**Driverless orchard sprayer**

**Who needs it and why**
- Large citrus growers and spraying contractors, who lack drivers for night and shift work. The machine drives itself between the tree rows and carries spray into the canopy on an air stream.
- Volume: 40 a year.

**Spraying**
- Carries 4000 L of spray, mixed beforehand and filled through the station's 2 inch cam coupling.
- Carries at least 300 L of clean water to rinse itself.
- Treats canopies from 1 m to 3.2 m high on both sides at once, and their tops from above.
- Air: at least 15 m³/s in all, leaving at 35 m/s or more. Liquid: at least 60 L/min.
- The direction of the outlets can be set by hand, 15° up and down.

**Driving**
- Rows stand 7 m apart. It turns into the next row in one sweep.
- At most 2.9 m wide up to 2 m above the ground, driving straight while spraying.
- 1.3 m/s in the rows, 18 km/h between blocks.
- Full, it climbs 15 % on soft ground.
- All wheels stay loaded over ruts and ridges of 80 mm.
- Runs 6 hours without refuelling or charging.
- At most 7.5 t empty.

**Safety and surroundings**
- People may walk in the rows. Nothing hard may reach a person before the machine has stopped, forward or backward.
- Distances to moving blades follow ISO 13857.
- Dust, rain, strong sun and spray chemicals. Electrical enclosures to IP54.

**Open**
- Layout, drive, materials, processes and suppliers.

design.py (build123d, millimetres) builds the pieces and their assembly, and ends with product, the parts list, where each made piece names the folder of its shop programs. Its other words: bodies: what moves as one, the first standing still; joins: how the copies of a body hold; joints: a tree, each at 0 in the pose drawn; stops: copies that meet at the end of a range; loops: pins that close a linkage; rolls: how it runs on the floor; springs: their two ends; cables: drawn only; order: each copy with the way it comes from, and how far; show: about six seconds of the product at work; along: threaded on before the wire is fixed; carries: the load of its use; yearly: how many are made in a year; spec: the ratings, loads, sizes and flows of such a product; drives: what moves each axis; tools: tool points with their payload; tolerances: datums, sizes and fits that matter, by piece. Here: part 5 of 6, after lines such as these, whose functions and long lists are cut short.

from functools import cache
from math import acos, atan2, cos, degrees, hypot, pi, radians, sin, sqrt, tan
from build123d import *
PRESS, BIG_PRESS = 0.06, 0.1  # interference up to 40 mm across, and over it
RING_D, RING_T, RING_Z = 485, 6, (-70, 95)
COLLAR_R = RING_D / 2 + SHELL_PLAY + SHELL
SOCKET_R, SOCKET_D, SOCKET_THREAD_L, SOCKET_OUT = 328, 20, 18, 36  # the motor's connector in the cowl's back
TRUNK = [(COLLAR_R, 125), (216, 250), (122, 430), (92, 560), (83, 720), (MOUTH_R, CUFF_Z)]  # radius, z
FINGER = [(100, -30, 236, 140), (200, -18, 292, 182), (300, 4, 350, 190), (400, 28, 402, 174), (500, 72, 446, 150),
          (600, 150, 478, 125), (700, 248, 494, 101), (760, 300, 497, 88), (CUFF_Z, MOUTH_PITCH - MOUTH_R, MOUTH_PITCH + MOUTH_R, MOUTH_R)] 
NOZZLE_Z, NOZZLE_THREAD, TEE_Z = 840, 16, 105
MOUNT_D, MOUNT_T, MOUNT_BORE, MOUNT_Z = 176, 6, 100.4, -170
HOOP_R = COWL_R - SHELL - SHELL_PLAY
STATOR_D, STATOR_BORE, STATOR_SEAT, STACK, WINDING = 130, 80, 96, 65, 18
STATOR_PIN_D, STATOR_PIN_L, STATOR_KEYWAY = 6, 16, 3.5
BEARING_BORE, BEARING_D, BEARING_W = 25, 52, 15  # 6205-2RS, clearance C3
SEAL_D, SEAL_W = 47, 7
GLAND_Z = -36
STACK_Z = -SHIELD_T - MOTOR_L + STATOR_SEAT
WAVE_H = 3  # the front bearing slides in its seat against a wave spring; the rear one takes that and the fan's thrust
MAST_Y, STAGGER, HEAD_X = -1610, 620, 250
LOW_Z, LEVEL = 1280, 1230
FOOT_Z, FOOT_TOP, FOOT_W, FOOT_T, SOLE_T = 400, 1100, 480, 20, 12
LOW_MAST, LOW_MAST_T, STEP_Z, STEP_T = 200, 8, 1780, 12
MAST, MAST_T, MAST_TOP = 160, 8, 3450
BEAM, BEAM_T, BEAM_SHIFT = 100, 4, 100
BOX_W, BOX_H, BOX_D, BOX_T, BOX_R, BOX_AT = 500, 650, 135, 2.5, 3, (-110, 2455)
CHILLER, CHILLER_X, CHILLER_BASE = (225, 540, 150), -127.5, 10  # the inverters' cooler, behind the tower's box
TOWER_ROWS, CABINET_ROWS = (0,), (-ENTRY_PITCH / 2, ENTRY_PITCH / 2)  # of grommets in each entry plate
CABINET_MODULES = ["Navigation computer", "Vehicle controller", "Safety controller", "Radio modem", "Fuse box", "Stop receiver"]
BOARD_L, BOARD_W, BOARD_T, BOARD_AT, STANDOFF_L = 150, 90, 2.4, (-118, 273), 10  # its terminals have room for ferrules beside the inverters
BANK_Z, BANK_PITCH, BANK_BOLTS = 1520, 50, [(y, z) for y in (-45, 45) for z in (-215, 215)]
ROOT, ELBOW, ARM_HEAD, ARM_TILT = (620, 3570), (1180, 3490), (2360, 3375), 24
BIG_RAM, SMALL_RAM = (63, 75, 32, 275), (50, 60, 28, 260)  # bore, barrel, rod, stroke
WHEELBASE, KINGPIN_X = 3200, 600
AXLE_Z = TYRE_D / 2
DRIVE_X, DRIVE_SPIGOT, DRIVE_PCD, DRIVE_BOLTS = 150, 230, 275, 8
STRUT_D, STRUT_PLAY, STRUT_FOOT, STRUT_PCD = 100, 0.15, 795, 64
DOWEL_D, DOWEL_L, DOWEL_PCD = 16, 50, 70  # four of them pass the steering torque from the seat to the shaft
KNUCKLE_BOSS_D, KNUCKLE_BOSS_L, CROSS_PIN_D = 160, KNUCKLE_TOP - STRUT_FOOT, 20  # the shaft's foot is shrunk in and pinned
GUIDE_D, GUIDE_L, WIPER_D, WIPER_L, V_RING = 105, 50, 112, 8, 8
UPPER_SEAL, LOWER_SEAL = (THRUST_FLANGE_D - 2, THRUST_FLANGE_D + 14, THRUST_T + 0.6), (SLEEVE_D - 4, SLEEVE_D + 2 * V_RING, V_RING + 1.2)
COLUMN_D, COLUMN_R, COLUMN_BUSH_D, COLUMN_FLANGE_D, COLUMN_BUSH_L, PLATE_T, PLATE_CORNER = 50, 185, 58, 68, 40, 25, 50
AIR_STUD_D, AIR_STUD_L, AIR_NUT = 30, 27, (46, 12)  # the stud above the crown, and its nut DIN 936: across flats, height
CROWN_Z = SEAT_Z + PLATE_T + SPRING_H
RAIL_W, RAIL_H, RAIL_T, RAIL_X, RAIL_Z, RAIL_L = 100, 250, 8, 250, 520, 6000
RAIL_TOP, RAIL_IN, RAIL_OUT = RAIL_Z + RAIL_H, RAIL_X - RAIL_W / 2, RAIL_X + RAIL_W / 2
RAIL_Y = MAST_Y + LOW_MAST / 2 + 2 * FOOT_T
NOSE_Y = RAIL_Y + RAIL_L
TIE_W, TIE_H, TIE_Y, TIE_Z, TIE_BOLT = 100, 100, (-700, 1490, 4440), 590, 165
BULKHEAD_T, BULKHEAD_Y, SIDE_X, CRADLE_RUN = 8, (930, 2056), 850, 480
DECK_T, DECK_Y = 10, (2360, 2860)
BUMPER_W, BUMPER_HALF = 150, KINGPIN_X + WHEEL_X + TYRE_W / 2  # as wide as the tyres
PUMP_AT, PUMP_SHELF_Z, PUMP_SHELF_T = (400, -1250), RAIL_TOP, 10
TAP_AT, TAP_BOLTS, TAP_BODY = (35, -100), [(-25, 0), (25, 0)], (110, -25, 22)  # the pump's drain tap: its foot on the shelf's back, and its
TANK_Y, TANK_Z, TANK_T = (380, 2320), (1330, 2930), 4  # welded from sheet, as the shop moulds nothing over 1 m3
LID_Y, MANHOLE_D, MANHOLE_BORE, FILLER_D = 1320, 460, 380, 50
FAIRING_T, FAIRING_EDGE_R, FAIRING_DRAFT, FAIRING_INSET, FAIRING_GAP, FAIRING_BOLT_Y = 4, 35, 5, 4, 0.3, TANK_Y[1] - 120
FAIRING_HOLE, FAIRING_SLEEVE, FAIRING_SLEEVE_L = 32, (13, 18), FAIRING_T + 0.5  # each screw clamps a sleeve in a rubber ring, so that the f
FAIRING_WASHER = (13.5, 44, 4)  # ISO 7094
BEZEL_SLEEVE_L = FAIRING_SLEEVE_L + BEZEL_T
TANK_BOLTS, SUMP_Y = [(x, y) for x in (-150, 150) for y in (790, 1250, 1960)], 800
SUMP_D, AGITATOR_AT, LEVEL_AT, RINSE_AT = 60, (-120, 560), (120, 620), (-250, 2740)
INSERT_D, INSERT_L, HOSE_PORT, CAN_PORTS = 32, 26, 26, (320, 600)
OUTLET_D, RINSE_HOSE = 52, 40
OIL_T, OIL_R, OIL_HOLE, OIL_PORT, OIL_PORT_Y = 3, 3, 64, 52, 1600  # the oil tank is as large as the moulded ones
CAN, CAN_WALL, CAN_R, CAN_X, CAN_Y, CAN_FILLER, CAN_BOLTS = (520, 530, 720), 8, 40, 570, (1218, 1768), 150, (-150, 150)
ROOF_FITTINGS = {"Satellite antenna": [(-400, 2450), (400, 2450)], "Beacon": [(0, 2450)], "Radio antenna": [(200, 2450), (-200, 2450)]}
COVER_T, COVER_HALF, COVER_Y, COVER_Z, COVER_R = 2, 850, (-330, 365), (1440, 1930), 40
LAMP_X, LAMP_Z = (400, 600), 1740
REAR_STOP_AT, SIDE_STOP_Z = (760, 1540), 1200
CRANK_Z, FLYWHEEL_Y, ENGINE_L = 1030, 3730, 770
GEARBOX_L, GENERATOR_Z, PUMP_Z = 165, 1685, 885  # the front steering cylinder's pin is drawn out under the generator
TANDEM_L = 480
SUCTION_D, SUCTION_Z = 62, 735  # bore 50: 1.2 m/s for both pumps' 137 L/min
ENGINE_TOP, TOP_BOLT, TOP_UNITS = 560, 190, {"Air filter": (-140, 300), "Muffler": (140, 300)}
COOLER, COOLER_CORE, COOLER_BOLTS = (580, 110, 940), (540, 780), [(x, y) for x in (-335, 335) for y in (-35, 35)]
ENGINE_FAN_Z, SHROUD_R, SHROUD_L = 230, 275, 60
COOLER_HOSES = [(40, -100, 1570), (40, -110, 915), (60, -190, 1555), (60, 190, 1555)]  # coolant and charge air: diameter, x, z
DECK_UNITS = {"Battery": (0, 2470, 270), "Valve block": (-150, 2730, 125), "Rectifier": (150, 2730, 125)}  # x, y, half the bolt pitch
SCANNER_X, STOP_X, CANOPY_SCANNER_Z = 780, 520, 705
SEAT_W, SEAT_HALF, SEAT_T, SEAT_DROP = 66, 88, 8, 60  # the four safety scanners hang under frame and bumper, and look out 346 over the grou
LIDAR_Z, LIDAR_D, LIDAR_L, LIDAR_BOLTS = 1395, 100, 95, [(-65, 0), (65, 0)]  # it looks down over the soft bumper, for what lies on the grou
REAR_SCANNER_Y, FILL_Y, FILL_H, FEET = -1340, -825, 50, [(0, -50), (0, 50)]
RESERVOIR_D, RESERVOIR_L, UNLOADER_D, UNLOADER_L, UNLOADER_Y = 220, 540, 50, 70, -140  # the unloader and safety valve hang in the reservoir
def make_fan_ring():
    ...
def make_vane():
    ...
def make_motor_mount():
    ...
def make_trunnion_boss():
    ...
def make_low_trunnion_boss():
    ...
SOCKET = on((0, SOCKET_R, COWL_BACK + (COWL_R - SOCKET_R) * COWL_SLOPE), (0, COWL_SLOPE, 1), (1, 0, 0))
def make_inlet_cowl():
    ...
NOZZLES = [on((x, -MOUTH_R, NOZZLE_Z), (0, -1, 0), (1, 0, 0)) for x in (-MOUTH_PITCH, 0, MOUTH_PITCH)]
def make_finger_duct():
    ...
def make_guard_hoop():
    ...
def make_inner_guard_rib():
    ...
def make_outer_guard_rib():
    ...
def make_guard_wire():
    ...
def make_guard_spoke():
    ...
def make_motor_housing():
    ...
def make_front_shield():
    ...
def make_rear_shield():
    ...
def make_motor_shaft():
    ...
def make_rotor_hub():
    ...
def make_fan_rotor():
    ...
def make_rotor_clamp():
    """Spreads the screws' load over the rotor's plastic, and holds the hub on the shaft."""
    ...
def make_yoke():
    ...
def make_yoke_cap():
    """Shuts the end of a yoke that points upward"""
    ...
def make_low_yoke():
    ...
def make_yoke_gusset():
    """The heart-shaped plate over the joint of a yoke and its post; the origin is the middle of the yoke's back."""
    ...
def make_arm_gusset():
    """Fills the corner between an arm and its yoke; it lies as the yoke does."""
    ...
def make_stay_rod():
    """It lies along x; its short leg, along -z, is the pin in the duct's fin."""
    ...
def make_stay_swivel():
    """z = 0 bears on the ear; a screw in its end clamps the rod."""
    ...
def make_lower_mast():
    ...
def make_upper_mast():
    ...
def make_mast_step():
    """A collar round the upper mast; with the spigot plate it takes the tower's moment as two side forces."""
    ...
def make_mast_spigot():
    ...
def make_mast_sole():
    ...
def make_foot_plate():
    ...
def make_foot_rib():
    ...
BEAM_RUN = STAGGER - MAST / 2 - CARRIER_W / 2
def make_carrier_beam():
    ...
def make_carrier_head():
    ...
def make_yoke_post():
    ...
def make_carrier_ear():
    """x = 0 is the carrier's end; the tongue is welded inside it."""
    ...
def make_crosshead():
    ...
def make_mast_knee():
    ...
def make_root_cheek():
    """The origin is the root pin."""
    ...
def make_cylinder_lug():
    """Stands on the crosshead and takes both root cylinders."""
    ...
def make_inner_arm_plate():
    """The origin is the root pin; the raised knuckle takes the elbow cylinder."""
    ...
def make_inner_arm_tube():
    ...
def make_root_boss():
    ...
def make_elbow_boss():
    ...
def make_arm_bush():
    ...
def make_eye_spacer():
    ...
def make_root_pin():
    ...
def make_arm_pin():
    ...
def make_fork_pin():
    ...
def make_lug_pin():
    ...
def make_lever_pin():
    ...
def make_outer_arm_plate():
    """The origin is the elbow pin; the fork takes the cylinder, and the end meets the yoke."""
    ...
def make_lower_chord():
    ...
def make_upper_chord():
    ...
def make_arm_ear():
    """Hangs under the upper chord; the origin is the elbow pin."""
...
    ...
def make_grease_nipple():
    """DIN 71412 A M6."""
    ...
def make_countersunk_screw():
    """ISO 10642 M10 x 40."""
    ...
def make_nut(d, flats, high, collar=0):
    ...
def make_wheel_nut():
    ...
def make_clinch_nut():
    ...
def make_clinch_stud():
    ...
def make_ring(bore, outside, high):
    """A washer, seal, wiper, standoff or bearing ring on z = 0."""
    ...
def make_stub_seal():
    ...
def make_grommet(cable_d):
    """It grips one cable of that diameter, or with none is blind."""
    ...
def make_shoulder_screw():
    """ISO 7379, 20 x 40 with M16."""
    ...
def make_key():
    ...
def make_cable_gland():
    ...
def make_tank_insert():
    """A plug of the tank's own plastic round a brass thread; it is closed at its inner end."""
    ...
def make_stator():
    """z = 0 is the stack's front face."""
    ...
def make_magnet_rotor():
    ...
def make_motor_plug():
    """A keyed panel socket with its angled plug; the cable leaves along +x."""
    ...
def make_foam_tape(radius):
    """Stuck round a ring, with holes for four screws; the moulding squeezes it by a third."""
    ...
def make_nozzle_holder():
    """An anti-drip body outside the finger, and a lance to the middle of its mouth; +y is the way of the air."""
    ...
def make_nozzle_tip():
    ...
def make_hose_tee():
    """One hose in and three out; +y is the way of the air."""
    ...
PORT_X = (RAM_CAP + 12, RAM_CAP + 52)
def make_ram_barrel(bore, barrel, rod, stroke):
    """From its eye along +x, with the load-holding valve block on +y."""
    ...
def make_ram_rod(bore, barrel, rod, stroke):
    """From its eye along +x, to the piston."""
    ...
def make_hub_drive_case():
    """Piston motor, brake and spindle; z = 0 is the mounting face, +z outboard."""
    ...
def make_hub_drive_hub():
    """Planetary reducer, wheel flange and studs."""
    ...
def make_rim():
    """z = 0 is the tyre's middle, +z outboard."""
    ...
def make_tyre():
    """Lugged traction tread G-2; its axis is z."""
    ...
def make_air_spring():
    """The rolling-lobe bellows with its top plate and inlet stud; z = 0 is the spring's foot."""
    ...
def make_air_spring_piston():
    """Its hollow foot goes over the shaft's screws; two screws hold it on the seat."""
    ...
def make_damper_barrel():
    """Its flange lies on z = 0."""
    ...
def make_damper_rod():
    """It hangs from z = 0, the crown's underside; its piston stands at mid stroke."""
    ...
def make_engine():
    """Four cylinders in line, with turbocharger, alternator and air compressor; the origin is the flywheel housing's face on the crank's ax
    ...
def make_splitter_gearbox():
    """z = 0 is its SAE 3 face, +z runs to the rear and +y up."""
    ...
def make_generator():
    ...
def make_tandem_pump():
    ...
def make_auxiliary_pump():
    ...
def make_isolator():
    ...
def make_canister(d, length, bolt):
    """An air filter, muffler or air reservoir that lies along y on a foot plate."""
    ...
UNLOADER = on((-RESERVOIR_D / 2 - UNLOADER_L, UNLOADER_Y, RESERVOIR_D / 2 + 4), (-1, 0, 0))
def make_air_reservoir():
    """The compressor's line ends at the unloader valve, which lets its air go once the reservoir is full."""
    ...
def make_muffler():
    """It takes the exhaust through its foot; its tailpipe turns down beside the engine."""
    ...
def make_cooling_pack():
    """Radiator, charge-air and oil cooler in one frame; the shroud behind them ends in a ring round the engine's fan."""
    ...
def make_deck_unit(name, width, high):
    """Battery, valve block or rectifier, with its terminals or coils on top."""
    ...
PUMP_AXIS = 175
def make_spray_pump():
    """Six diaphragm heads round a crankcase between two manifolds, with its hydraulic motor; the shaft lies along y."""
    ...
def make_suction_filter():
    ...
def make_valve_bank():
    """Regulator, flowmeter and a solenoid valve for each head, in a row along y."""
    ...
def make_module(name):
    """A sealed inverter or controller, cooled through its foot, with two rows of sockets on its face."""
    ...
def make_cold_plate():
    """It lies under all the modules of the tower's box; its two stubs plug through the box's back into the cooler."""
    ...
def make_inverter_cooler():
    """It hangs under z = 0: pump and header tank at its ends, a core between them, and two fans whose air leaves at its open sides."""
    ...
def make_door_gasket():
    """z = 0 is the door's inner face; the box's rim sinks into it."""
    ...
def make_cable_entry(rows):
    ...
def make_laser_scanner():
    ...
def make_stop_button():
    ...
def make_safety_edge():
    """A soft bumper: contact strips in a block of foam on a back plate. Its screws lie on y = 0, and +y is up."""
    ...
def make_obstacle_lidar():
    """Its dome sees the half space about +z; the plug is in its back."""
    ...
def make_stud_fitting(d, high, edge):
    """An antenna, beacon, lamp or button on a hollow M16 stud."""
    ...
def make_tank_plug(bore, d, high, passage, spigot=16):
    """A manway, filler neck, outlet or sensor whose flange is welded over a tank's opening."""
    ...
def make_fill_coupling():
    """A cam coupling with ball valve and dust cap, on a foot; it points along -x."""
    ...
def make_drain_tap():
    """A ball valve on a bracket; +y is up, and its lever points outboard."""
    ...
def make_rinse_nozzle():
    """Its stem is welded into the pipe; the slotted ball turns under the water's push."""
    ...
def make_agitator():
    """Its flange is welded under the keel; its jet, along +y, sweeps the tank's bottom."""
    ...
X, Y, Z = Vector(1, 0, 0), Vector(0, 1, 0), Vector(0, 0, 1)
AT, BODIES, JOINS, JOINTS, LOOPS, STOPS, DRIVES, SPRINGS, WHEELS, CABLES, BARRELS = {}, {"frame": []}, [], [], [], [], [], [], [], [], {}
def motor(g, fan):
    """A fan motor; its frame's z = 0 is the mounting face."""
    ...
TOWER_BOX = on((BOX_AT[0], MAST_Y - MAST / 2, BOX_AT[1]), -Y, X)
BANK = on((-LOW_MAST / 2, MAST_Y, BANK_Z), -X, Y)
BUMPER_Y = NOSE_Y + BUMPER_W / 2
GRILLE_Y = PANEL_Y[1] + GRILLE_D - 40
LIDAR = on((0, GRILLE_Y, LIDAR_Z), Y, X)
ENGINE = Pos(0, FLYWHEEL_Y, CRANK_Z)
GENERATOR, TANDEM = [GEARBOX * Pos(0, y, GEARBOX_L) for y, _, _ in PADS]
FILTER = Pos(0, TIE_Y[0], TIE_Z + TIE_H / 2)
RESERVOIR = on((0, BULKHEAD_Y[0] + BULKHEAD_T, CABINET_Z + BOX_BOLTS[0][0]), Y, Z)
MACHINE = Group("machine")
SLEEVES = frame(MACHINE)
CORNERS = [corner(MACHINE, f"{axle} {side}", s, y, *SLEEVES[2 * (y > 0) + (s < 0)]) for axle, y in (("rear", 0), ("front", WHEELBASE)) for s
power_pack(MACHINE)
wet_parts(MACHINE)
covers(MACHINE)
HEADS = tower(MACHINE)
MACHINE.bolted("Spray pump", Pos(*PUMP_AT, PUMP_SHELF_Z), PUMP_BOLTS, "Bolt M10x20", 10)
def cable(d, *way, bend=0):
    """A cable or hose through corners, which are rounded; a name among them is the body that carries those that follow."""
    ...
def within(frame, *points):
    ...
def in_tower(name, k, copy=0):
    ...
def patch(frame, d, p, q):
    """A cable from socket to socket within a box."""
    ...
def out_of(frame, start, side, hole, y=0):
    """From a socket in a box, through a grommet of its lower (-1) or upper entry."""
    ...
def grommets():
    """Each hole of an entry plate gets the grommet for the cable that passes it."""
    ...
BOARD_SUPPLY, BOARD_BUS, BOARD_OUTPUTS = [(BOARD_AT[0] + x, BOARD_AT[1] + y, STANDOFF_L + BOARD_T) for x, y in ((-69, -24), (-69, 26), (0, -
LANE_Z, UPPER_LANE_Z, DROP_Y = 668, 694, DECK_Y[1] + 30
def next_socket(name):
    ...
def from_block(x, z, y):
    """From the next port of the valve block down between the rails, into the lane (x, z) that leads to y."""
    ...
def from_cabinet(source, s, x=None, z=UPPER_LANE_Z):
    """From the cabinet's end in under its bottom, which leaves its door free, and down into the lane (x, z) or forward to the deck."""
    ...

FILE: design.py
def head_lines(k, g, side, plug_side):
    """The hoses from the tee to the nozzles and the motor's lead to its connector; it gives the ends of the motor's cable and of the spray hose."""
    tee, ridge = -COLLAR_R - 14, [((inner + outer) / 2, -depth - 11, z) for z, inner, outer, depth in FINGER[2:7]]
    for s, nozzle in zip((-1, 0, 1), NOZZLES):
        middle = [(80, -244, 205), *ridge] if s else [(0, -r - 12, z) for r, z in TRUNK[1:4]]
        cable(8, g.body, *within(g.frame, (17 * s, tee, TEE_Z + 6), (17 * s, tee, TEE_Z + 45), *[(s * x, y, z) for x, y, z in middle]),
              *within(g.frame * nozzle, (0, -70, 17), (0, -24, 17)), bend=400)
    plug = g.frame * Rot(0, 0, 90 - 90 * plug_side) * SOCKET
    winding = [(0, plug_side * r, MOUNT_Z + z) for r, z in ((STATOR_BORE / 2 + 2, STACK_Z + WINDING + 2), (STATOR_D / 2 - 9, GLAND_Z))]  # from the stator out through the gland
    cable(10, g.body, *within(g.frame, *winding), *within(plug, (0, 0, -SOCKET_THREAD_L - 34), (0, 0, -SOCKET_THREAD_L)), bend=35)
    motor_end = within(plug, *[(side * plug_side * x, y, SOCKET_OUT) for x, y in ((340, -70), (170, 0), (40, 0))])
    hose_end = within(g.frame, (side * 320, -255, 70), (side * 130, -365, TEE_Z), (0, -345, TEE_Z), (0, -COLLAR_R - 18, TEE_Z))
    valve = BANK_Z + (VALVES[k] - 3.5) * BANK_PITCH
    out, lane = -LOW_MAST / 2 - 180 - 14 * (7 - VALVES[k]), MAST_Y + 14 * (VALVES[k] - 3.5)
    rise = [(-LOW_MAST / 2 - 125, MAST_Y, valve), (out, MAST_Y, valve), (out, lane, STEP_Z - 10)]
    return motor_end, hose_end, rise, lane


VALVES = [7, 5, 3, 6, 4, 2, 1, 0]  # each head's valve, counted from below

def along_arm(s, name, lane):
    """Up the crosshead's back and along an arm, with a loop at each hinge; lane: how far it lies above the first."""
    at = lambda x, y, z: (s * x, MAST_Y - y, z + lane)
    return [at(130, 105, 3290), at(150, 105, 3500), at(430, 112, 3500), at(ROOT[0], 135, 3420), f"{name} inner arm", at(820, 82, 3540),
            at(1020, 82, 3520), at(ELBOW[0], 110, 3390), f"{name} outer arm", at(1380, 60, 3510), at(1720, 64, 3590)]


def tower_lines():
    rise_x, step = -MAST / 2 - 12, STEP_Z + 120
    for k, (g, side, plug_side) in enumerate(HEADS):
        motor_end, hose_end, rise, lane = head_lines(k, g, side, plug_side)
        up = k % 3 == 2 or k > 5
        lead = out_of(TOWER_BOX, in_tower("Inverter", 18, [1, 3, 5, 0, 2, 4, 7, 6][k]), 1 if up else -1, [7, 6, 7, 5, 4, 4, 6, 5][k])
        if k > 5:
            s, name = (1, "right") if k == 6 else (-1, "left")
            cable(10, *lead, (-130, MAST_Y - 105, 3000), (-110, MAST_Y - 105, 3215), *along_arm(s, name, -14), *within(g.frame, (side * 560, -170, -90)), g.body, *motor_end, bend=90)
            cable(12, *rise, (rise_x, lane, step + 200), (rise_x, lane, 3130), (rise_x - 20, MAST_Y - 110, 3230), *along_arm(s, name, 0), *within(g.frame, (side * 500, -75, 0)), g.body, *hose_end, bend=110)
            continue
        s = 1 if k < 3 else -1
        beam = lambda y, across: within(g.frame, (side * (LEVEL / 2 - BEAM / 2 - 9), s * y, across - HEAD_X + BEAM_SHIFT * (STAGGER - MAST / 2 - y) / BEAM_RUN))[0]
        z = beam(0, 0).Z
        ahead = [(-130, MAST_Y + 140, z)] * (s < 0)
        cable(10, *lead[:-1], (*tuple(lead[-1])[:2], z), *ahead, beam(420, -30), g.body, *motor_end, bend=60)
        reach = [(rise_x, lane, step + 200), (rise_x, lane, z)] if up else [(rise[-1][0], lane, z)]
        round_post = [beam(130, 10), *within(g.frame, (side * 525, 0, -75))] * (s > 0)
        cable(12, *rise[:2 + up], *reach, (-125, MAST_Y - s * 125, z), beam(330, 10), *round_post, *within(g.frame, (side * 480, -150, -20)), g.body, *hose_end, bend=70)
    for k in range(len(HEADS)):  # each inverter's fused way of the DC link, and its 24 V, CAN and safe torque off
        patch(TOWER_BOX, 8, in_tower("DC distributor", 11 + k), in_tower("Inverter", 11, k))
        patch(TOWER_BOX, 6, in_tower("Signal hub", 10 + k), in_tower("Inverter", 4, k))
    for terminal in (BOARD_SUPPLY, BOARD_BUS):
        patch(TOWER_BOX, 6, next_socket("Signal hub"), terminal)

    def climb(x, z, y):
        """From a lane of the frame over the tail plate to the side of the mast."""
        return [(x, RAIL_Y + 40 + z - LANE_Z, z), (x, RAIL_Y + 40 + z - LANE_Z, FOOT_TOP + 50), (x + (25 if x > 0 else -25), y, FOOT_TOP + 130)]

    for n, (name, s, joint) in enumerate((name, s, joint) for name, s in (("right", 1), ("left", -1)) for joint in ("root", "elbow")):
        for port, x0 in enumerate((*PORT_X, sum(PORT_X) / 2)):
            x, z, y, sensor = 100 + 13 * n, LANE_Z + 14 * port, MAST_Y + 14 * (2 * n + port - 3.5), port == 2
            top = within(BARRELS[f"{name} {joint}"], (x0, 70, 0), (x0, 0, 0))
            shift = 28 * (joint == "elbow") + 14 * port + 14
            if joint == "root":
                way = [(s * 150, MAST_Y - 105 - shift, 3330), (s * 260, MAST_Y - 105 - shift, 3700), f"{name} root barrel", top[0] + Vector(s * 70, -100, 10)]
            else:
                way = along_arm(s, name, shift)[:-1] + [f"{name} elbow barrel", top[0] + Vector(-s * 70, -70, 0)]
            if sensor:
                cable(6, *out_of(TOWER_BOX, next_socket("Signal hub"), 1, n), (-130, MAST_Y - 125, 3230), *way, *top, bend=60)
            else:
                cable(12, *from_block(x, z, 0), *climb(x, z, y), (x + 25, y, step), (MAST / 2 + 12, y, step + 200), (MAST / 2 + 12, y, 3130), (MAST / 2 + 30, MAST_Y - 110, 3230), *way, *top, bend=70)
    x, y, _ = DECK_UNITS["Rectifier"]
    behind = lambda lead: [(lead[-1].X, MAST_Y - 180, STEP_Z - 100), *lead[::-1]]
    for k in range(3):  # plus, minus and earth
        u, lane = x + 14 * (k - 1), -110 - 13 * k
        cable(12, (u, y + 100, 860), (u, DROP_Y + 20, 860), (u, DROP_Y + 20, LANE_Z), (lane, y - 300, LANE_Z), *climb(lane, LANE_Z, MAST_Y - 150),
              *behind(out_of(TOWER_BOX, in_tower("DC distributor", 2 + 2 * k), -1, 1 + k)))
    for source, lane, hole in (("Safety controller", -147, 8), ("Fuse box", -153, 9)):
        cable(10, *from_cabinet(source, -1, lane, LANE_Z), *climb(lane, LANE_Z, MAST_Y - 150), *behind(out_of(TOWER_BOX, next_socket("Signal hub"), -1, hole)))
    for start, hole, y in ((BOARD_OUTPUTS, 0, -120), (next_socket("Signal hub"), 10, -150)):  # the spray valves' coils, and the bank's own bus
        lead = out_of(TOWER_BOX, start, -1, hole)
        cable(8, *within(BANK, (-30, y, 40), (-130, y, 40)), *behind(lead))
    cable(6, *out_of(TOWER_BOX, next_socket("Signal hub"), -1, 11), *within(TOWER_BOX, (CHILLER_X, -BOX_H / 2 - 55, -60), (CHILLER_X, -CHILLER[1] / 2, -60)))
    x, z = RINSE_AT  # tank rinse
    cable(32, *within(BANK, (30, 100, 45)), (-150, RAIL_Y + 130, BANK_Z - 100), (-150, RAIL_Y + 130, 745), (-150, -620, 745), (-40, -280, 955), (-40, 200, 955), (-60, 450, 955), (-60, 720, 745),
          (-60, DECK_Y[0] - 25, 745), (-60, DECK_Y[0] - 25, 1150), (-60, TANK_Y[1] + 75, 1400), (x, TANK_Y[1] + 160, 2200), (x, TANK_Y[1] + 160, z), RINSE.position)


def corner_lines(g, s, y):
    local = lambda *points: within(g.frame, *points)
    strut, front, back = f"{g.name} strut", y > 0, DRIVE_X - 222
    side, inboard = s * (RAIL_IN - 30), RAIL_IN - 30 - KINGPIN_X
    drop_x, loop_z = RAIL_OUT + 45 - KINGPIN_X, AXLE_Z - 190

    def motor(u, port, low=0):
        """Out through the web's window, and down into a loop that rolls as the wheel steers and springs, to a port under the motor."""
        under = 50 if abs(port) > 70 else sqrt(75 ** 2 - port ** 2)
        return [*local((drop_x, u, 930), (drop_x, u, loop_z - low)), strut, *local((back, port, loop_z - low), (back, port, AXLE_Z - under))]

    for u, d, z in ((-35, 25, LANE_Z), (35, 25, LANE_Z), (0, 12, LANE_Z - 20)):  # the loop, and the case drain
        if front:
            cable(d, *local((100 - KINGPIN_X, u, PUMP_Z + 45)), *motor(u, 2.3 * u), bend=90)
        else:
            x = s * (28 + 0.4 * u)
            cable(d, *within(TANDEM, (x, -100, 170 - 45 * (u == 0))), (x, TANDEM.position.Y - 170 + 45 * (u == 0), z), (x, 330, z), (s * 120, s * u, z), (s * 120, s * u, 930), *motor(u, 2.3 * u), bend=90)
    down = lambda at, x: [(x, at.Y + (-1 if front else 1) * 260, UPPER_LANE_Z), (s * 135, at.Y, UPPER_LANE_Z)]
    at = local((0, 0, 0))[0]
    cable(8, *from_block(s * 66, UPPER_LANE_Z, y)[:4 - front], *down(at, s * 66)[front:], (s * 135, y - 13 * s, 930), *motor(-13, -25))  # brake
    cable(8, *from_block(s * 56, UPPER_LANE_Z, y)[:4 - front], *down(at - Y * 53 * s, s * 56)[front:], (s * 135, y - 53 * s, 945), *motor(-53, -50, 25))  # shift to 28 cc
    cable(6, *from_cabinet("Vehicle controller", s, s * 76), *down(at + Y * 12, s * 76), (s * 135, y + 13 * s, 945), *motor(13, 25))  # speed
    for port, x0 in enumerate((*PORT_X, sum(PORT_X) / 2)):
        end = within(BARRELS[f"{g.name} steering"], (x0, -9, -170), (x0, -9, -18))
        drop, x = local((inboard, 215 + 18 * port, 1050))[0], s * (14 + 13 * port + 40 * front)
        start = from_cabinet("Vehicle controller", s, x) if port == 2 else from_block(x, UPPER_LANE_Z, drop.Y)
        reach = [] if front and s < 0 and port < 2 else [(x, drop.Y + (-1 if front else 1) * 100, UPPER_LANE_Z), (side, drop.Y, UPPER_LANE_Z)]
        cable(6 if port == 2 else 12, *(start if reach else start[:1] + [(start[0][0], drop.Y - 20, start[0][2])]), *reach, drop, f"{g.name} steering barrel", *end)
    stud, x = CROWN_Z + PLATE_T + AIR_STUD_L - 7, s * (88 + 10 * front)
    drop = local((inboard, 150, 1000))[0]
    cable(8, *within(RESERVOIR, (-110, x, 114)), (x, RESERVOIR.position.Y + 114, UPPER_LANE_Z), (x, drop.Y + (-1 if front else 1) * 50, UPPER_LANE_Z), (side, drop.Y, UPPER_LANE_Z),
          *local((inboard, 150, stud), (-120, 0, stud)), f"{g.name} steering", *local((-15, 0, stud)), bend=28)


def frame_lines():
    top = lambda name, high, u, v: [Vector(*DECK_UNITS[name][:2], RAIL_TOP + DECK_T + high + 30) + Vector(u, v, w) for w in (90, 0)]
    cable(28, *within(GENERATOR, (0, 180, 330), (0, 180, 700)), *[q + Z * 40 * (1 - k) for k, q in enumerate(top("Rectifier", 280, -22, 50))])
    cable(12, *within(ENGINE, (-240, 520, 43), (-240, 520, -120), (-240, -180, -120)), (-RAIL_IN, WHEELBASE + 200, 910), (-RAIL_IN, DROP_Y + 60, 910), (-RAIL_IN, DROP_Y + 60, 1120), *top("Battery", 220, -22, 50))
    cable(12, *top("Battery", 220, 22, 50)[::-1], (200, 2590, 1120), (200, 2590, RAIL_TOP + DECK_T))  # battery to frame
    cable(12, *within(ENGINE, (170, 300, -100), (RAIL_X, 300, -100)), (RAIL_X, FLYWHEEL_Y + 300, RAIL_TOP))  # engine to frame
    for name in CABINET_MODULES:  # fused 24 V and CAN
        if name != "Fuse box":
            patch(CABINET, 8, next_socket("Fuse box"), next_socket(name))
    patch(CABINET, 6, next_socket("Stop receiver"), next_socket("Safety controller"))
    for name in ("Safety controller", "Radio modem"):  # Ethernet
        patch(CABINET, 6, next_socket("Navigation computer"), next_socket(name))
    patch(CABINET, 6, next_socket("Safety controller"), BOARD_SUPPLY)
    patch(CABINET, 6, next_socket("Fuse box"), BOARD_BUS)
    up = lambda s, z: (s * 190, TANK_Y[1] + 25, z)
    cable(10, *from_cabinet("Fuse box", 1), up(1, 1120), *top("Battery", 220, 22, -50))
    for source, u, v in ((None, -22, -50), ("Fuse box", 22, -50), ("Safety controller", -66, -50)):  # coils, CAN sections, brake and dump valves
        cable(8, *from_cabinet(source, -1), up(-1, 1100), (u - 150, 2600, 1100), *top("Valve block", 120, u, v))
    cable(6, *from_cabinet("Safety controller", 1), up(1, 1210), *top("Rectifier", 280, 22, -50))
    for source, s, y in (("Vehicle controller", -1, 380), ("Safety controller", -1, 350)):  # the engine's control, and its stop valve
        cable(8, *from_cabinet(source, s, -115), (-115, FLYWHEEL_Y - 200, UPPER_LANE_Z), (-175, FLYWHEEL_Y + y, UPPER_LANE_Z), *within(ENGINE, (-175, y, -102)))
    for source, x, z in (("Vehicle controller", 45, 375), ("Safety controller", 60, 375), ("Safety controller", 75, 170)):  # swash plates, and both cut-off valves
        cable(6, *from_cabinet(source, 1, x), (x, TANDEM.position.Y - z, UPPER_LANE_Z), *within(TANDEM, (x, -100, z)))
    x, y = LEVEL_AT
    cable(6, *from_cabinet("Vehicle controller", 1, x), (x, y, UPPER_LANE_Z), (x, y, TANK_Z[0] - 60))
    for (x, y), source in zip(sum(ROOF_FITTINGS.values(), []), ("Radio modem", "Radio modem", "Vehicle controller", "Radio modem", "Stop receiver")):
        s = -1 if x <= 0 else 1
        cable(6, *from_cabinet(source, s), up(s, 1250), (s * 190 + x / 20, TANK_Y[1] + 25, 2600), (x, y, TANK_Z[1] - 110), (x, y, TANK_Z[1] - 10))

    def forward(s, x, out, source="Safety controller"):
        """Along the frame to its nose, and out under a rail."""
        return [*from_cabinet(source, s, s * x, LANE_Z), (s * x, TIE_Y[2] - 90, LANE_Z), (s * x, TIE_Y[2] - 90, RAIL_Z - 20), (s * out, NOSE_Y - 25, RAIL_Z - 20)]

    plug_z = RAIL_Z - SEAT_DROP - 40
    for s in (1, -1):
        cable(6, *from_cabinet("Safety controller", s, s * 153, LANE_Z), (s * 153, REAR_SCANNER_Y + 200, LANE_Z), (s * 153, REAR_SCANNER_Y, plug_z), (s * (RAIL_X - 35), REAR_SCANNER_Y, plug_z))
        cable(6, *forward(s, 145, SCANNER_X), (s * SCANNER_X, NOSE_Y - 25, plug_z), (s * SCANNER_X, BUMPER_Y - 35, plug_z))
        cable(6, *forward(s, 135, STOP_X), (s * STOP_X, NOSE_Y - 25, RAIL_TOP + 35), (s * STOP_X, BUMPER_Y - 35, RAIL_TOP + 35))
        button, over = within(Pos(s * SIDE_X, BAY_Y, SKIRT_Z[0]) * Rot(0, 0, 90 - 90 * s) * SIDE_STOP, (0, 0, -55), (0, 0, -10)), TRAY_Z + CAN[2] + 25
        cable(6, *from_cabinet("Safety controller", s, s * 140), (s * 140, BAY_Y, UPPER_LANE_Z), (s * 140, BAY_Y, over), (button[0].X, BAY_Y, over), *button)
        lamp = lambda x, y, z: (s * x, COVER_Y[0] + y, z)
        for source, lane, (x, z) in (("Vehicle controller", 150, (LAMP_X[0], LAMP_Z)), ("Safety controller", 143, REAR_STOP_AT)):
            cable(6, *from_cabinet(source, s, s * lane, LANE_Z), lamp(lane, -70, LANE_Z), lamp(lane, -70, COVER_Z[0] - 16), lamp(lane, 45, COVER_Z[0] - 16), lamp(lane, 45, z), lamp(x, 45, z), lamp(x, 10, z))
        inner, outer = LAMP_X
        cable(6, lamp(inner, 10, LAMP_Z), lamp(inner, 60, LAMP_Z), lamp(outer, 60, LAMP_Z), lamp(outer, 10, LAMP_Z))
    nose = NOSE_Y + BUMPER_W + 40
    cable(6, *forward(1, 125, 380, "Navigation computer"), (380, NOSE_Y - 25, RAIL_TOP + 10), (380, nose, RAIL_TOP + 10), (300, nose, CANOPY_SCANNER_Z), (35, nose, CANOPY_SCANNER_Z))
    cable(6, *forward(-1, 125, 200), (-200, NOSE_Y + BUMPER_W, RAIL_Z - 20))  # soft bumper
    behind = GRILLE_Y - 25
    cable(6, *forward(1, 115, 400), (400, NOSE_Y - 25, RAIL_TOP + 10), (400, behind, RAIL_TOP + 10), (330, behind, RAIL_TOP - 5), (270, behind, RAIL_TOP - 5), (270, behind, LIDAR_Z + 40),
          (0, behind - 15, LIDAR_Z + 40), *within(LIDAR, (0, 0, -40), (0, 0, 0)))

    # spray liquid: sump, filter, pump, valve bank, and the regulator's overflow back to the agitator
    pump = Pos(*PUMP_AT, PUMP_SHELF_Z + PUMP_AXIS)
    (tap,) = within(Pos(*PUMP_AT, PUMP_SHELF_Z) * TAP_SEAT * Pos(TAP_BODY), (0, 55, 0))
    cable(16, *within(pump, (105, -101, 0), (105, -170, 0)), (tap.X, tap.Y, PUMP_SHELF_Z + 60), tap)
    cable(60, (0, SUMP_Y, TANK_Z[0] - 40), (0, SUMP_Y, 1000), (0, 300, 830), *within(FILTER, (0, 300, 170), (0, 64, 170)))
    cable(60, *within(FILTER, (64, 0, 175), (230, 0, 180)), *within(pump, (105, 330, 0), (105, 101, 0)))
    cable(60, *within(FILTER, (-45, -45, 180)), (-125, FILL_Y, RAIL_TOP + FILL_H), (40 - RAIL_X, FILL_Y, RAIL_TOP + FILL_H))
    cable(32, *within(pump, (0, -75, 131), (0, -75, 290)), (200, RAIL_Y + 65, 1235), (-145, RAIL_Y + 65, 1165), (-145, MAST_Y, 1165), *within(BANK, (0, 4 * BANK_PITCH, 45)))
    cable(32, *within(BANK, (30, 150, 45)), (-145, RAIL_Y + 75, BANK_Z - 150), (-110, RAIL_Y + 75, 745), (-110, -600, 745), (-75, -300, 900), (-75, 200, 900), (*AGITATOR_AT, 900), (*AGITATOR_AT, TANK_Z[0] - 40))

    def port(s, y, k, low=0):
        """The mouth of a service tank's outlet (0) or return (1)."""
        return [(s * (CAN_X - CAN[0] / 2 - 30), y, TRAY_Z + CAN_PORTS[k] - low)]

    def down(d, s, y, k, x, z):
        """From that port down into the lane (x, z)."""
        mouth = port(s, y, k, max(HOSE_PORT - d, 0) / 2)
        return [*mouth, (x, y, mouth[0][2]), (x, y, z)]

    for d, s, y in ((RINSE_HOSE, 1, CAN_Y[0]), (RINSE_HOSE, -1, CAN_Y[0]), (24, 1, CAN_Y[1])):  # dip tubes
        cable(d, *port(s, y, 0), (s * (CAN_X - 60), y, TRAY_Z + CAN_PORTS[0]), (s * (CAN_X - 60), y, TRAY_Z + CAN_WALL + d / 3))
    for s in (1, -1):  # rinse water
        cable(RINSE_HOSE, *port(s, CAN_Y[0], 0), (s * 120, CAN_Y[0], TRAY_Z + CAN_PORTS[0]), (s * 115, 1010, 745), (s * 115, 700, 745), (s * 70, 300, 790), *within(FILTER, (s * 48, 200, 135), (s * 48, 42, 135)))
    cable(25, *port(1, CAN_Y[0], 1), (120, CAN_Y[0], TRAY_Z + CAN_PORTS[1]), (0, CAN_Y[0] + 80, TRAY_Z + CAN_PORTS[1]), (-120, CAN_Y[0], TRAY_Z + CAN_PORTS[1]), *port(-1, CAN_Y[0], 1))
    for k, d in enumerate((14, 10)):  # fuel, and its return
        x, y = 110 + 14 * k, 380 + 30 * k
        cable(d, *down(d, 1, CAN_Y[1], k, x, 728), (x, DROP_Y, 728), (105, DROP_Y + 150, 758 + 14 * k), (105, FLYWHEEL_Y - 300, 758 + 14 * k), (175, FLYWHEEL_Y, 735 + 14 * k),
              *within(ENGINE, (175, y, 14 * k - 295), (175, y, -102)))

    # oil: tank, pumps, valve block, and back through the cooler
    auxiliary, (mouth,) = TANDEM * Pos(0, 0, TANDEM_L + 75), port(-1, OIL_PORT_Y, 0)
    cable(OIL_PORT - 2, mouth, (-CAN_X, OIL_PORT_Y, mouth[2]), (-CAN_X, OIL_PORT_Y, TRAY_Z + CAN_WALL + 25))
    cable(SUCTION_D, mouth, (0, OIL_PORT_Y, mouth[2]), (0, BULKHEAD_Y[1] - 100, SUCTION_Z), (0, auxiliary.position.Y - 35, SUCTION_Z), bend=200)
    cable(32, *within(auxiliary, (0, -68, -35), (0, -68, -75)))  # to the charge pump
    cable(28, *within(auxiliary, (-38, 0, 0), (-140, 0, 0)), (-140, DECK_UNITS["Valve block"][1] + 100, PUMP_Z))
    cable(16, *within(TANDEM, (-55, 58, TANDEM_L), (-55, 58, TANDEM_L + 90), (-90, 0, TANDEM_L + 190)), (-90, DECK_UNITS["Valve block"][1] + 100, PUMP_Z))  # case drain
    for u in (-12, 12):
        cable(16, *from_block(72 + u, LANE_Z, 0), (72 + u, -330 + u, LANE_Z), (72 + u, -330 + u, 900), (220 + u, -700, 900), *within(pump, (2 * u, 340, 0), (2 * u, 250, 0)))
    cooler = lambda x: [(x, TIE_Y[2], LANE_Z), (x, TIE_Y[2], 860), (x, BUMPER_Y - COOLER[1] / 2, 860)]
    cable(32, (-65, DECK_UNITS["Valve block"][1] + 100, 875), (-65, DROP_Y + 60, 875), (-65, DROP_Y + 60, LANE_Z), *cooler(-65))
    cable(32, *down(32, -1, CAN_Y[1], 1, -120, 740), (-120, DECK_Y[0], 740), (-70, DECK_Y[1] - 200, LANE_Z), (65, DROP_Y + 80, LANE_Z), *cooler(65))
    cable(8, *within(ENGINE, (-250, 145, 140), (-250, 110, 140), (-270, 110, -80)), (-240, FLYWHEEL_Y - 100, 932), (-RAIL_IN, WHEELBASE + 200, 932), (-RAIL_IN, WHEELBASE - 160, 932), (-150, WHEELBASE - 160, 760),
          (UNLOADER_Y, DECK_Y[1], 715), (UNLOADER_Y, RESERVOIR.position.Y + 114, 715), (RESERVOIR * UNLOADER).position)
    for d, x, z in COOLER_HOSES:
        cable(d, (x, FLYWHEEL_Y + ENGINE_L - 110, z), (x, BUMPER_Y - COOLER[1] / 2 - SHROUD_L - 20, z))


tower_lines()
for g, (s, y) in zip(CORNERS, [(s, y) for y in (0, WHEELBASE) for s in (1, -1)]):
    corner_lines(g, s, y)
frame_lines()
grommets()


if __name__ == "__main__":
    assembly = Compound(children=[
        *[at * make_rail() for at in AT["Rail"]],  # Rail
        *[at * make_cross_tie() for at in AT["Cross tie"]],  # Cross tie
        *[at * make_brace() for at in AT["Brace"]],  # Brace
        *[at * make_tail_plate() for at in AT["Tail plate"]],  # Tail plate
        *[at * make_tail_gusset() for at in AT["Tail gusset"]],  # Tail gusset
        *[at * make_bumper() for at in AT["Bumper"]],  # Bumper
        *[at * make_bumper_cap() for at in AT["Bumper cap"]],  # Bumper cap
        *[at * make_portal_plate() for at in AT["Portal plate"]],  # Portal plate
        *[at * make_portal_web() for at in AT["Portal web"]],  # Portal web
        *[at * make_portal_gusset() for at in AT["Portal gusset"]],  # Portal gusset
        *[at * make_portal_floor() for at in AT["Portal floor"]],  # Portal floor
        *[at * make_strut_sleeve() for at in AT["Strut sleeve"]],  # Strut sleeve
        *[at * make_portal_cover() for at in AT["Portal cover"]],  # Portal cover
        *[at * make_portal_spacer() for at in AT["Portal spacer"]],  # Portal spacer
        *[at * make_portal_lug() for at in AT["Portal lug"]],  # Portal lug
        *[at * make_bulkhead() for at in AT["Bulkhead"]],  # Bulkhead
        *[at * make_cradle_gusset() for at in AT["Cradle gusset"]],  # Cradle gusset
        *[at * make_engine_pad() for at in AT["Engine pad"]],  # Engine pad
        *[at * make_side_tray() for at in AT["Side tray"]],  # Side tray
        *[at * make_cover_stand() for at in AT["Cover stand"]],  # Cover stand
        *[at * make_cover_pad() for at in AT["Cover pad"]],  # Cover pad
        *[at * make_scanner_seat() for at in AT["Scanner seat"]],  # Scanner seat
        *[at * make_hood_post() for at in AT["Hood post"]],  # Hood post
        *[at * make_hood_arm() for at in AT["Hood arm"]],  # Hood arm
        *[at * make_hood_nose_arm() for at in AT["Hood nose arm"]],  # Hood nose arm
        *[at * make_hood_bracket() for at in AT["Hood bracket"]],  # Hood bracket
        *[at * make_tank_pan() for at in AT["Tank pan"]],  # Tank pan
        *[at * make_nut_bar() for at in AT["Nut bar"]],  # Nut bar
        *[at * make_deck() for at in AT["Deck"]],  # Deck
        *[at * make_pump_shelf() for at in AT["Pump shelf"]],  # Pump shelf
        *[at * make_guide_bush() for at in AT["Guide bush"]],  # Guide bush
        *[at * make_steering_plate() for at in AT["Steering plate"]],  # Steering plate
        *[at * make_lever_block() for at in AT["Lever block"]],  # Lever block
        *[at * make_lever_strap() for at in AT["Lever strap"]],  # Lever strap
        *[at * make_thrust_bush() for at in AT["Thrust bush"]],  # Thrust bush
        *[at * make_guide_column() for at in AT["Guide column"]],  # Guide column
        *[at * make_sleeve_cap() for at in AT["Sleeve cap"]],  # Sleeve cap
        *[at * make_lug_pin() for at in AT["Lug pin"]],  # Lug pin
        *[at * make_lever_pin() for at in AT["Lever pin"]],  # Lever pin
        *[at * make_knuckle_plate() for at in AT["Knuckle plate"]],  # Knuckle plate
        *[at * make_knuckle_shelf() for at in AT["Knuckle shelf"]],  # Knuckle shelf
        *[at * make_knuckle_boss() for at in AT["Knuckle boss"]],  # Knuckle boss
        *[at * make_strut_shaft() for at in AT["Strut shaft"]],  # Strut shaft
        *[at * make_knuckle_side() for at in AT["Knuckle side"]],  # Knuckle side
        *[at * make_buffer() for at in AT["Buffer"]],  # Buffer
        *[at * make_rebound_buffer() for at in AT["Rebound buffer"]],  # Rebound buffer
        *[at * make_motor_guard() for at in AT["Motor guard"]],  # Motor guard
        *[at * make_spring_seat() for at in AT["Spring seat"]],  # Spring seat
        *[at * make_column_bush() for at in AT["Column bush"]],  # Column bush
        *[at * make_spring_crown() for at in AT["Spring crown"]],  # Spring crown
        *[at * make_box() for at in AT["Box"]],  # Box
        *[at * make_box_end() for at in AT["Box end"]],  # Box end
        *[at * make_cabinet_end() for at in AT["Cabinet end"]],  # Cabinet end
        *[at * make_door_post() for at in AT["Door post"]],  # Door post
        *[at * make_box_door() for at in AT["Box door"]],  # Box door
        *[at * make_valve_driver_board() for at in AT["Valve driver board"]],  # Valve driver board
        *[at * make_splash_flap() for at in AT["Splash flap"]],  # Splash flap
        *[at * make_tank_keel() for at in AT["Tank keel"]],  # Tank keel
        *[at * make_keel_boss() for at in AT["Keel boss"]],  # Keel boss
        *[at * make_tank_bilge() for at in AT["Tank bilge"]],  # Tank bilge
        *[at * make_tank_baffle() for at in AT["Tank baffle"]],  # Tank baffle
        *[at * make_tank_side() for at in AT["Tank side"]],  # Tank side
        *[at * make_tank_end() for at in AT["Tank end"]],  # Tank end
        *[at * make_tank_front() for at in AT["Tank front"]],  # Tank front
        *[at * make_front_tank_rib() for at in AT["Front tank rib"]],  # Front tank rib
        *[at * make_rear_tank_rib() for at in AT["Rear tank rib"]],  # Rear tank rib
        *[at * make_front_side_rib() for at in AT["Front side rib"]],  # Front side rib
        *[at * make_rear_side_rib() for at in AT["Rear side rib"]],  # Rear side rib
        *[at * make_rib_pad() for at in AT["Rib pad"]],  # Rib pad
        *[at * make_tank_rake() for at in AT["Tank rake"]],  # Tank rake
        *[at * make_tank_roof() for at in AT["Tank roof"]],  # Tank roof
        *[at * make_rinse_pipe() for at in AT["Rinse pipe"]],  # Rinse pipe
        *[at * make_rinse_pipe_cap() for at in AT["Rinse pipe cap"]],  # Rinse pipe cap
        *[at * make_fairing_post() for at in AT["Fairing post"]],  # Fairing post
        *[at * make_low_fairing_post() for at in AT["Low fairing post"]],  # Low fairing post
        *[at * make_right_fairing() for at in AT["Right fairing"]],  # Right fairing
        *[at * make_left_fairing() for at in AT["Left fairing"]],  # Left fairing
        *[at * make_side_bezel() for at in AT["Side bezel"]],  # Side bezel
        *[at * make_service_tank() for at in AT["Service tank"]],  # Service tank
        *[at * make_oil_tank() for at in AT["Oil tank"]],  # Oil tank
        *[at * make_oil_tank_end() for at in AT["Oil tank end"]],  # Oil tank end
        *[at * make_oil_tank_side() for at in AT["Oil tank side"]],  # Oil tank side
        *[at * make_side_skirt() for at in AT["Side skirt"]],  # Side skirt
        *[at * make_engine_panel() for at in AT["Engine panel"]],  # Engine panel
        *[at * make_grille() for at in AT["Grille"]],  # Grille
        *[at * make_strut_cover() for at in AT["Strut cover"]],  # Strut cover
        *[at * make_cover_bearer() for at in AT["Cover bearer"]],  # Cover bearer
        *[at * make_cover_strap() for at in AT["Cover strap"]],  # Cover strap
        *[at * make_hood_roof() for at in AT["Hood roof"]],  # Hood roof
        *[at * make_hood_shoulder() for at in AT["Hood shoulder"]],  # Hood shoulder
        *[at * make_hood_slope() for at in AT["Hood slope"]],  # Hood slope
        *[at * make_hood_side() for at in AT["Hood side"]],  # Hood side
        *[at * make_hood_cheek() for at in AT["Hood cheek"]],  # Hood cheek
        *[at * make_hood_hatch() for at in AT["Hood hatch"]],  # Hood hatch
        *[at * make_hood_nose() for at in AT["Hood nose"]],  # Hood nose
        *[at * make_lower_mast() for at in AT["Lower mast"]],  # Lower mast
        *[at * make_foot_plate() for at in AT["Foot plate"]],  # Foot plate
        *[at * make_mast_sole() for at in AT["Mast sole"]],  # Mast sole
        *[at * make_foot_rib() for at in AT["Foot rib"]],  # Foot rib
        *[at * make_mast_step() for at in AT["Mast step"]],  # Mast step
        *[at * make_mast_spigot() for at in AT["Mast spigot"]],  # Mast spigot
        *[at * make_upper_mast() for at in AT["Upper mast"]],  # Upper mast
        *[at * make_crosshead() for at in AT["Crosshead"]],  # Crosshead
        *[at * make_mast_knee() for at in AT["Mast knee"]],  # Mast knee
        *[at * make_root_cheek() for at in AT["Root cheek"]],  # Root cheek
        *[at * make_cylinder_lug() for at in AT["Cylinder lug"]],  # Cylinder lug
        *[at * make_carrier_head() for at in AT["Carrier head"]],  # Carrier head
        *[at * make_carrier_ear() for at in AT["Carrier ear"]],  # Carrier ear
        *[at * make_carrier_beam() for at in AT["Carrier beam"]],  # Carrier beam
        *[at * make_yoke_post() for at in AT["Yoke post"]],  # Yoke post
        *[at * make_yoke() for at in AT["Yoke"]],  # Yoke
        *[at * make_yoke_cap() for at in AT["Yoke cap"]],  # Yoke cap
        *[at * make_low_yoke() for at in AT["Low yoke"]],  # Low yoke
        *[at * make_yoke_gusset() for at in AT["Yoke gusset"]],  # Yoke gusset
        *[at * make_arm_gusset() for at in AT["Arm gusset"]],  # Arm gusset
        *[at * make_inner_arm_tube() for at in AT["Inner arm tube"]],  # Inner arm tube

        *[at * make_inner_arm_plate() for at in AT["Inner arm plate"]],  # Inner arm plate
        *[at * make_root_boss() for at in AT["Root boss"]],  # Root boss
        *[at * make_arm_bush() for at in AT["Arm bush"]],  # Arm bush
        *[at * make_root_pin() for at in AT["Root pin"]],  # Root pin
        *[at * make_eye_spacer() for at in AT["Eye spacer"]],  # Eye spacer
        *[at * make_arm_pin() for at in AT["Arm pin"]],  # Arm pin
        *[at * make_upper_chord() for at in AT["Upper chord"]],  # Upper chord
        *[at * make_arm_ear() for at in AT["Arm ear"]],  # Arm ear
        *[at * make_outer_arm_plate() for at in AT["Outer arm plate"]],  # Outer arm plate
        *[at * make_lower_chord() for at in AT["Lower chord"]],  # Lower chord
        *[at * make_elbow_boss() for at in AT["Elbow boss"]],  # Elbow boss
        *[at * make_fork_pin() for at in AT["Fork pin"]],  # Fork pin
        *[at * make_motor_mount() for at in AT["Motor mount"]],  # Motor mount
        *[at * make_vane() for at in AT["Vane"]],  # Vane
        *[at * make_fan_ring() for at in AT["Fan ring"]],  # Fan ring
        *[at * make_trunnion_boss() for at in AT["Trunnion boss"]],  # Trunnion boss
        *[at * make_low_trunnion_boss() for at in AT["Low trunnion boss"]],  # Low trunnion boss
        *[at * make_motor_housing() for at in AT["Motor housing"]],  # Motor housing
        *[at * make_front_shield() for at in AT["Front shield"]],  # Front shield
        *[at * make_rear_shield() for at in AT["Rear shield"]],  # Rear shield
        *[at * make_motor_shaft() for at in AT["Motor shaft"]],  # Motor shaft
        *[at * make_rotor_hub() for at in AT["Rotor hub"]],  # Rotor hub
        *[at * make_fan_rotor() for at in AT["Fan rotor"]],  # Fan rotor
        *[at * make_rotor_clamp() for at in AT["Rotor clamp"]],  # Rotor clamp
        *[at * make_inlet_cowl() for at in AT["Inlet cowl"]],  # Inlet cowl
        *[at * make_guard_hoop() for at in AT["Guard hoop"]],  # Guard hoop
        *[at * make_inner_guard_rib() for at in AT["Inner guard rib"]],  # Inner guard rib
        *[at * make_outer_guard_rib() for at in AT["Outer guard rib"]],  # Outer guard rib
        *[at * make_guard_spoke() for at in AT["Guard spoke"]],  # Guard spoke
        *[at * make_guard_wire() for at in AT["Guard wire"]],  # Guard wire
        *[at * make_finger_duct() for at in AT["Finger duct"]],  # Finger duct
        *[at * make_stay_swivel() for at in AT["Stay swivel"]],  # Stay swivel
        *[at * make_stay_rod() for at in AT["Stay rod"]],  # Stay rod
        *[at * make_bolt(8, 12) for at in AT["Bolt M8x12"]],  # Bolt M8x12
        *[at * make_bolt(8, 16) for at in AT["Bolt M8x16"]],  # Bolt M8x16
        *[at * make_bolt(8, 20) for at in AT["Bolt M8x20"]],  # Bolt M8x20
        *[at * make_bolt(8, 25) for at in AT["Bolt M8x25"]],  # Bolt M8x25
        *[at * make_bolt(10, 16) for at in AT["Bolt M10x16"]],  # Bolt M10x16
        *[at * make_bolt(10, 20) for at in AT["Bolt M10x20"]],  # Bolt M10x20
        *[at * make_bolt(10, 25) for at in AT["Bolt M10x25"]],  # Bolt M10x25
        *[at * make_bolt(12, 25) for at in AT["Bolt M12x25"]],  # Bolt M12x25
        *[at * make_bolt(16, 50) for at in AT["Bolt M16x50"]],  # Bolt M16x50
        *[at * make_bolt(20, 45) for at in AT["Bolt M20x45"]],  # Bolt M20x45
        *[at * make_bolt(20, 55) for at in AT["Bolt M20x55"]],  # Bolt M20x55
        *[at * make_cap_screw(3, 6) for at in AT["Cap screw M3x6"]],  # Cap screw M3x6
        *[at * make_cap_screw(6, 12) for at in AT["Cap screw M6x12"]],  # Cap screw M6x12
        *[at * make_cap_screw(6, 20) for at in AT["Cap screw M6x20"]],  # Cap screw M6x20
        *[at * make_cap_screw(6, 30) for at in AT["Cap screw M6x30"]],  # Cap screw M6x30
        *[at * make_button_screw() for at in AT["Button screw"]],  # Button screw
        *[at * make_flange_screw() for at in AT["Flange screw"]],  # Flange screw
        *[at * make_grease_nipple() for at in AT["Grease nipple"]],  # Grease nipple
        *[at * make_countersunk_screw() for at in AT["Countersunk screw"]],  # Countersunk screw
        *[at * make_clinch_stud() for at in AT["Clinch stud"]],  # Clinch stud
        *[at * make_clinch_nut() for at in AT["Clinch nut"]],  # Clinch nut
        *[at * make_ring(*FAIRING_WASHER) for at in AT["Washer M12"]],  # Washer M12
        *[at * make_ring(FAIRING_SLEEVE[1], FAIRING_HOLE, FAIRING_T) for at in AT["Fairing ring"]],  # Fairing ring
        *[at * make_ring(*FAIRING_SLEEVE, FAIRING_SLEEVE_L) for at in AT["Fairing sleeve"]],  # Fairing sleeve
        *[at * make_ring(*FAIRING_SLEEVE, BEZEL_SLEEVE_L) for at in AT["Bezel sleeve"]],  # Bezel sleeve
        *[at * make_nut(6, 10, 5.2, 1.8) for at in AT["Lock nut M6"]],  # Lock nut M6
        *[at * make_nut(8, 13, 6.8, 2.4) for at in AT["Lock nut M8"]],  # Lock nut M8
        *[at * make_nut(12, 18, 10.8, 3.6) for at in AT["Lock nut M12"]],  # Lock nut M12
        *[at * make_nut(20, 30, 18, 6) for at in AT["Lock nut M20"]],  # Lock nut M20
        *[at * make_nut(16, 24, 8) for at in AT["Thin nut M16"]],  # Thin nut M16
        *[at * make_nut(SOCKET_D, 30, 10) for at in AT["Thin nut M20"]],  # Thin nut M20
        *[at * make_nut(AIR_STUD_D, *AIR_NUT) for at in AT["Thin nut M30"]],  # Thin nut M30
        *[at * make_wheel_nut() for at in AT["Wheel nut"]],  # Wheel nut
        *[at * make_ring(3, 4.2, STANDOFF_L) for at in AT["Standoff"]],  # Standoff
        *[at * make_nut(NOZZLE_THREAD, 24, 10) for at in AT["Back nut"]],  # Back nut
        *[at * make_ring(BEARING_BORE, 33.6, BEARING_W) for at in AT["Bearing inner ring"]],  # Bearing inner ring
        *[at * make_ring(33.7, BEARING_D, BEARING_W) for at in AT["Bearing outer ring"]],  # Bearing outer ring
        *[at * make_ring(BEARING_BORE, SEAL_D, SEAL_W) for at in AT["Shaft seal"]],  # Shaft seal
        *[at * make_ring(STRUT_D - STRUT_PLAY, WIPER_D, WIPER_L) for at in AT["Wiper"]],  # Wiper
        *[at * make_ring(*UPPER_SEAL) for at in AT["Upper dust seal"]],  # Upper dust seal
        *[at * make_ring(*LOWER_SEAL) for at in AT["Lower dust seal"]],  # Lower dust seal
        *[at * make_dowel(DOWEL_D, DOWEL_L) for at in AT["Seat dowel"]],  # Seat dowel
        *[at * make_ring(CROSS_PIN_D - 8, CROSS_PIN_D + PRESS, KNUCKLE_BOSS_D) for at in AT["Spring pin"]],  # Spring pin
        *[at * make_shoulder_screw() for at in AT["Shoulder screw"]],  # Shoulder screw
        *[at * make_key() for at in AT["Key"]],  # Key
        *[at * make_cable_gland() for at in AT["Cable gland"]],  # Cable gland
        *[at * make_tank_insert() for at in AT["Tank insert"]],  # Tank insert
        *[at * make_stator() for at in AT["Stator"]],  # Stator
        *[at * make_magnet_rotor() for at in AT["Magnet rotor"]],  # Magnet rotor
        *[at * make_dowel(STATOR_PIN_D, STATOR_PIN_L) for at in AT["Stator pin"]],  # Stator pin
        *[at * make_ring(BEARING_D - 8, BEARING_D - 0.5, WAVE_H) for at in AT["Wave spring"]],  # Wave spring
        *[at * make_motor_plug() for at in AT["Motor plug"]],  # Motor plug
        *[at * make_foam_tape(RING_D / 2) for at in AT["Collar tape"]],  # Collar tape
        *[at * make_foam_tape(HOOP_R) for at in AT["Hoop tape"]],  # Hoop tape
        *[at * make_nozzle_holder() for at in AT["Nozzle holder"]],  # Nozzle holder
        *[at * make_nozzle_tip() for at in AT["Nozzle tip"]],  # Nozzle tip
        *[at * make_hose_tee() for at in AT["Hose tee"]],  # Hose tee
        *[at * make_ram_barrel(*BIG_RAM) for at in AT["Cylinder barrel"]],  # Cylinder barrel
        *[at * make_ram_rod(*BIG_RAM) for at in AT["Cylinder rod"]],  # Cylinder rod
        *[at * make_ram_barrel(*SMALL_RAM) for at in AT["Elbow cylinder barrel"]],  # Elbow cylinder barrel
        *[at * make_ram_rod(*SMALL_RAM) for at in AT["Elbow cylinder rod"]],  # Elbow cylinder rod
        *[at * make_hub_drive_case() for at in AT["Hub drive case"]],  # Hub drive case
        *[at * make_hub_drive_hub() for at in AT["Hub drive hub"]],  # Hub drive hub
        *[at * make_rim() for at in AT["Rim"]],  # Rim
        *[at * make_tyre() for at in AT["Tyre"]],  # Tyre
        *[at * make_air_spring() for at in AT["Air spring"]],  # Air spring
        *[at * make_air_spring_piston() for at in AT["Air spring piston"]],  # Air spring piston
        *[at * make_damper_barrel() for at in AT["Damper barrel"]],  # Damper barrel
        *[at * make_damper_rod() for at in AT["Damper rod"]],  # Damper rod
        *[at * make_engine() for at in AT["Engine"]],  # Engine
        *[at * make_splitter_gearbox() for at in AT["Splitter gearbox"]],  # Splitter gearbox
        *[at * make_generator() for at in AT["Generator"]],  # Generator
        *[at * make_tandem_pump() for at in AT["Tandem pump"]],  # Tandem pump
        *[at * make_auxiliary_pump() for at in AT["Auxiliary pump"]],  # Auxiliary pump
        *[at * make_isolator() for at in AT["Isolator"]],  # Isolator
        *[at * make_canister(220, 330, TOP_BOLT) for at in AT["Air filter"]],  # Air filter
        *[at * make_muffler() for at in AT["Muffler"]],  # Muffler
        *[at * make_air_reservoir() for at in AT["Air reservoir"]],  # Air reservoir
        *[at * make_cooling_pack() for at in AT["Cooling pack"]],  # Cooling pack
        *[at * make_deck_unit("Battery", 200, 220) for at in AT["Battery"]],  # Battery
        *[at * make_deck_unit("Valve block", 200, 120) for at in AT["Valve block"]],  # Valve block
        *[at * make_deck_unit("Rectifier", 200, 280) for at in AT["Rectifier"]],  # Rectifier
        *[at * make_spray_pump() for at in AT["Spray pump"]],  # Spray pump
        *[at * make_suction_filter() for at in AT["Suction filter"]],  # Suction filter
        *[at * make_valve_bank() for at in AT["Spray valve bank"]],  # Spray valve bank
        *[at * make_module("Inverter") for at in AT["Inverter"]],  # Inverter
        *[at * make_module("Navigation computer") for at in AT["Navigation computer"]],  # Navigation computer
        *[at * make_module("Vehicle controller") for at in AT["Vehicle controller"]],  # Vehicle controller
        *[at * make_module("Safety controller") for at in AT["Safety controller"]],  # Safety controller
        *[at * make_module("Radio modem") for at in AT["Radio modem"]],  # Radio modem
        *[at * make_module("Stop receiver") for at in AT["Stop receiver"]],  # Stop receiver
        *[at * make_module("Fuse box") for at in AT["Fuse box"]],  # Fuse box
        *[at * make_module("Signal hub") for at in AT["Signal hub"]],  # Signal hub
        *[at * make_module("DC distributor") for at in AT["DC distributor"]],  # DC distributor
        *[at * make_cable_entry(TOWER_ROWS) for at in AT["Cable entry"]],  # Cable entry
        *[at * make_cable_entry(CABINET_ROWS) for at in AT["Cabinet entry"]],  # Cabinet entry
        *[at * make_grommet(6) for at in AT["Grommet 6 mm"]],  # Grommet 6 mm
        *[at * make_grommet(8) for at in AT["Grommet 8 mm"]],  # Grommet 8 mm
        *[at * make_grommet(10) for at in AT["Grommet 10 mm"]],  # Grommet 10 mm
        *[at * make_grommet(12) for at in AT["Grommet 12 mm"]],  # Grommet 12 mm
        *[at * make_grommet(0) for at in AT["Blind grommet"]],  # Blind grommet
        *[at * make_cold_plate() for at in AT["Cold plate"]],  # Cold plate
        *[at * make_stub_seal() for at in AT["Stub seal"]],  # Stub seal
        *[at * make_inverter_cooler() for at in AT["Inverter cooler"]],  # Inverter cooler
        *[at * make_door_gasket() for at in AT["Door gasket"]],  # Door gasket
        *[at * make_laser_scanner() for at in AT["Laser scanner"]],  # Laser scanner
        *[at * make_obstacle_lidar() for at in AT["Obstacle lidar"]],  # Obstacle lidar
        *[at * make_stop_button() for at in AT["Stop button"]],  # Stop button
        *[at * make_stud_fitting(40, 32, 8) for at in AT["Rear stop button"]],  # Rear stop button
        *[at * make_stud_fitting(40, 32, 8) for at in AT["Side stop button"]],  # Side stop button
        *[at * make_safety_edge() for at in AT["Safety edge"]],  # Safety edge
        *[at * make_stud_fitting(160, 60, 40) for at in AT["Satellite antenna"]],  # Satellite antenna
        *[at * make_stud_fitting(110, 150, 30) for at in AT["Beacon"]],  # Beacon
        *[at * make_stud_fitting(30, 320, 10) for at in AT["Radio antenna"]],  # Radio antenna
        *[at * make_stud_fitting(125, 40, 14) for at in AT["Tail lamp"]],  # Tail lamp
        *[at * make_tank_plug(MANHOLE_BORE, MANHOLE_D, 40, 0) for at in AT["Tank lid"]],  # Tank lid
        *[at * make_tank_plug(FILLER_D, 90, 36, 0) for at in AT["Filler cap"]],  # Filler cap
        *[at * make_tank_plug(SUMP_D, SUMP_D + 24, 40, 50, TANK_T) for at in AT["Sump fitting"]],  # Sump fitting
        *[at * make_agitator() for at in AT["Agitator"]],  # Agitator
        *[at * make_tank_plug(INSERT_D, 48, 30, HOSE_PORT) for at in AT["Hose fitting"]],  # Hose fitting
        *[at * make_tank_plug(OUTLET_D, OUTLET_D + 20, 30, RINSE_HOSE + 2) for at in AT["Suction fitting"]],  # Suction fitting
        *[at * make_tank_plug(OUTLET_D, OUTLET_D + 20, 30, HOSE_PORT) for at in AT["Fuel outlet"]],  # Fuel outlet
        *[at * make_tank_plug(OIL_HOLE, OIL_HOLE + 20, 30, OIL_PORT, OIL_T) for at in AT["Oil outlet"]],  # Oil outlet
        *[at * make_tank_plug(INSERT_D, 48, 30, HOSE_PORT, OIL_T) for at in AT["Oil return"]],  # Oil return
        *[at * make_tank_plug(FILLER_D, 80, 36, 0, OIL_T) for at in AT["Oil filler"]],  # Oil filler
        *[at * make_tank_plug(SUMP_D, SUMP_D + 24, 60, 0, TANK_T) for at in AT["Level sensor"]],  # Level sensor
        *[at * make_rinse_nozzle() for at in AT["Rinse nozzle"]],  # Rinse nozzle
        *[at * make_fill_coupling() for at in AT["Fill coupling"]],  # Fill coupling
        *[at * make_drain_tap() for at in AT["Drain tap"]],  # Drain tap
    ])
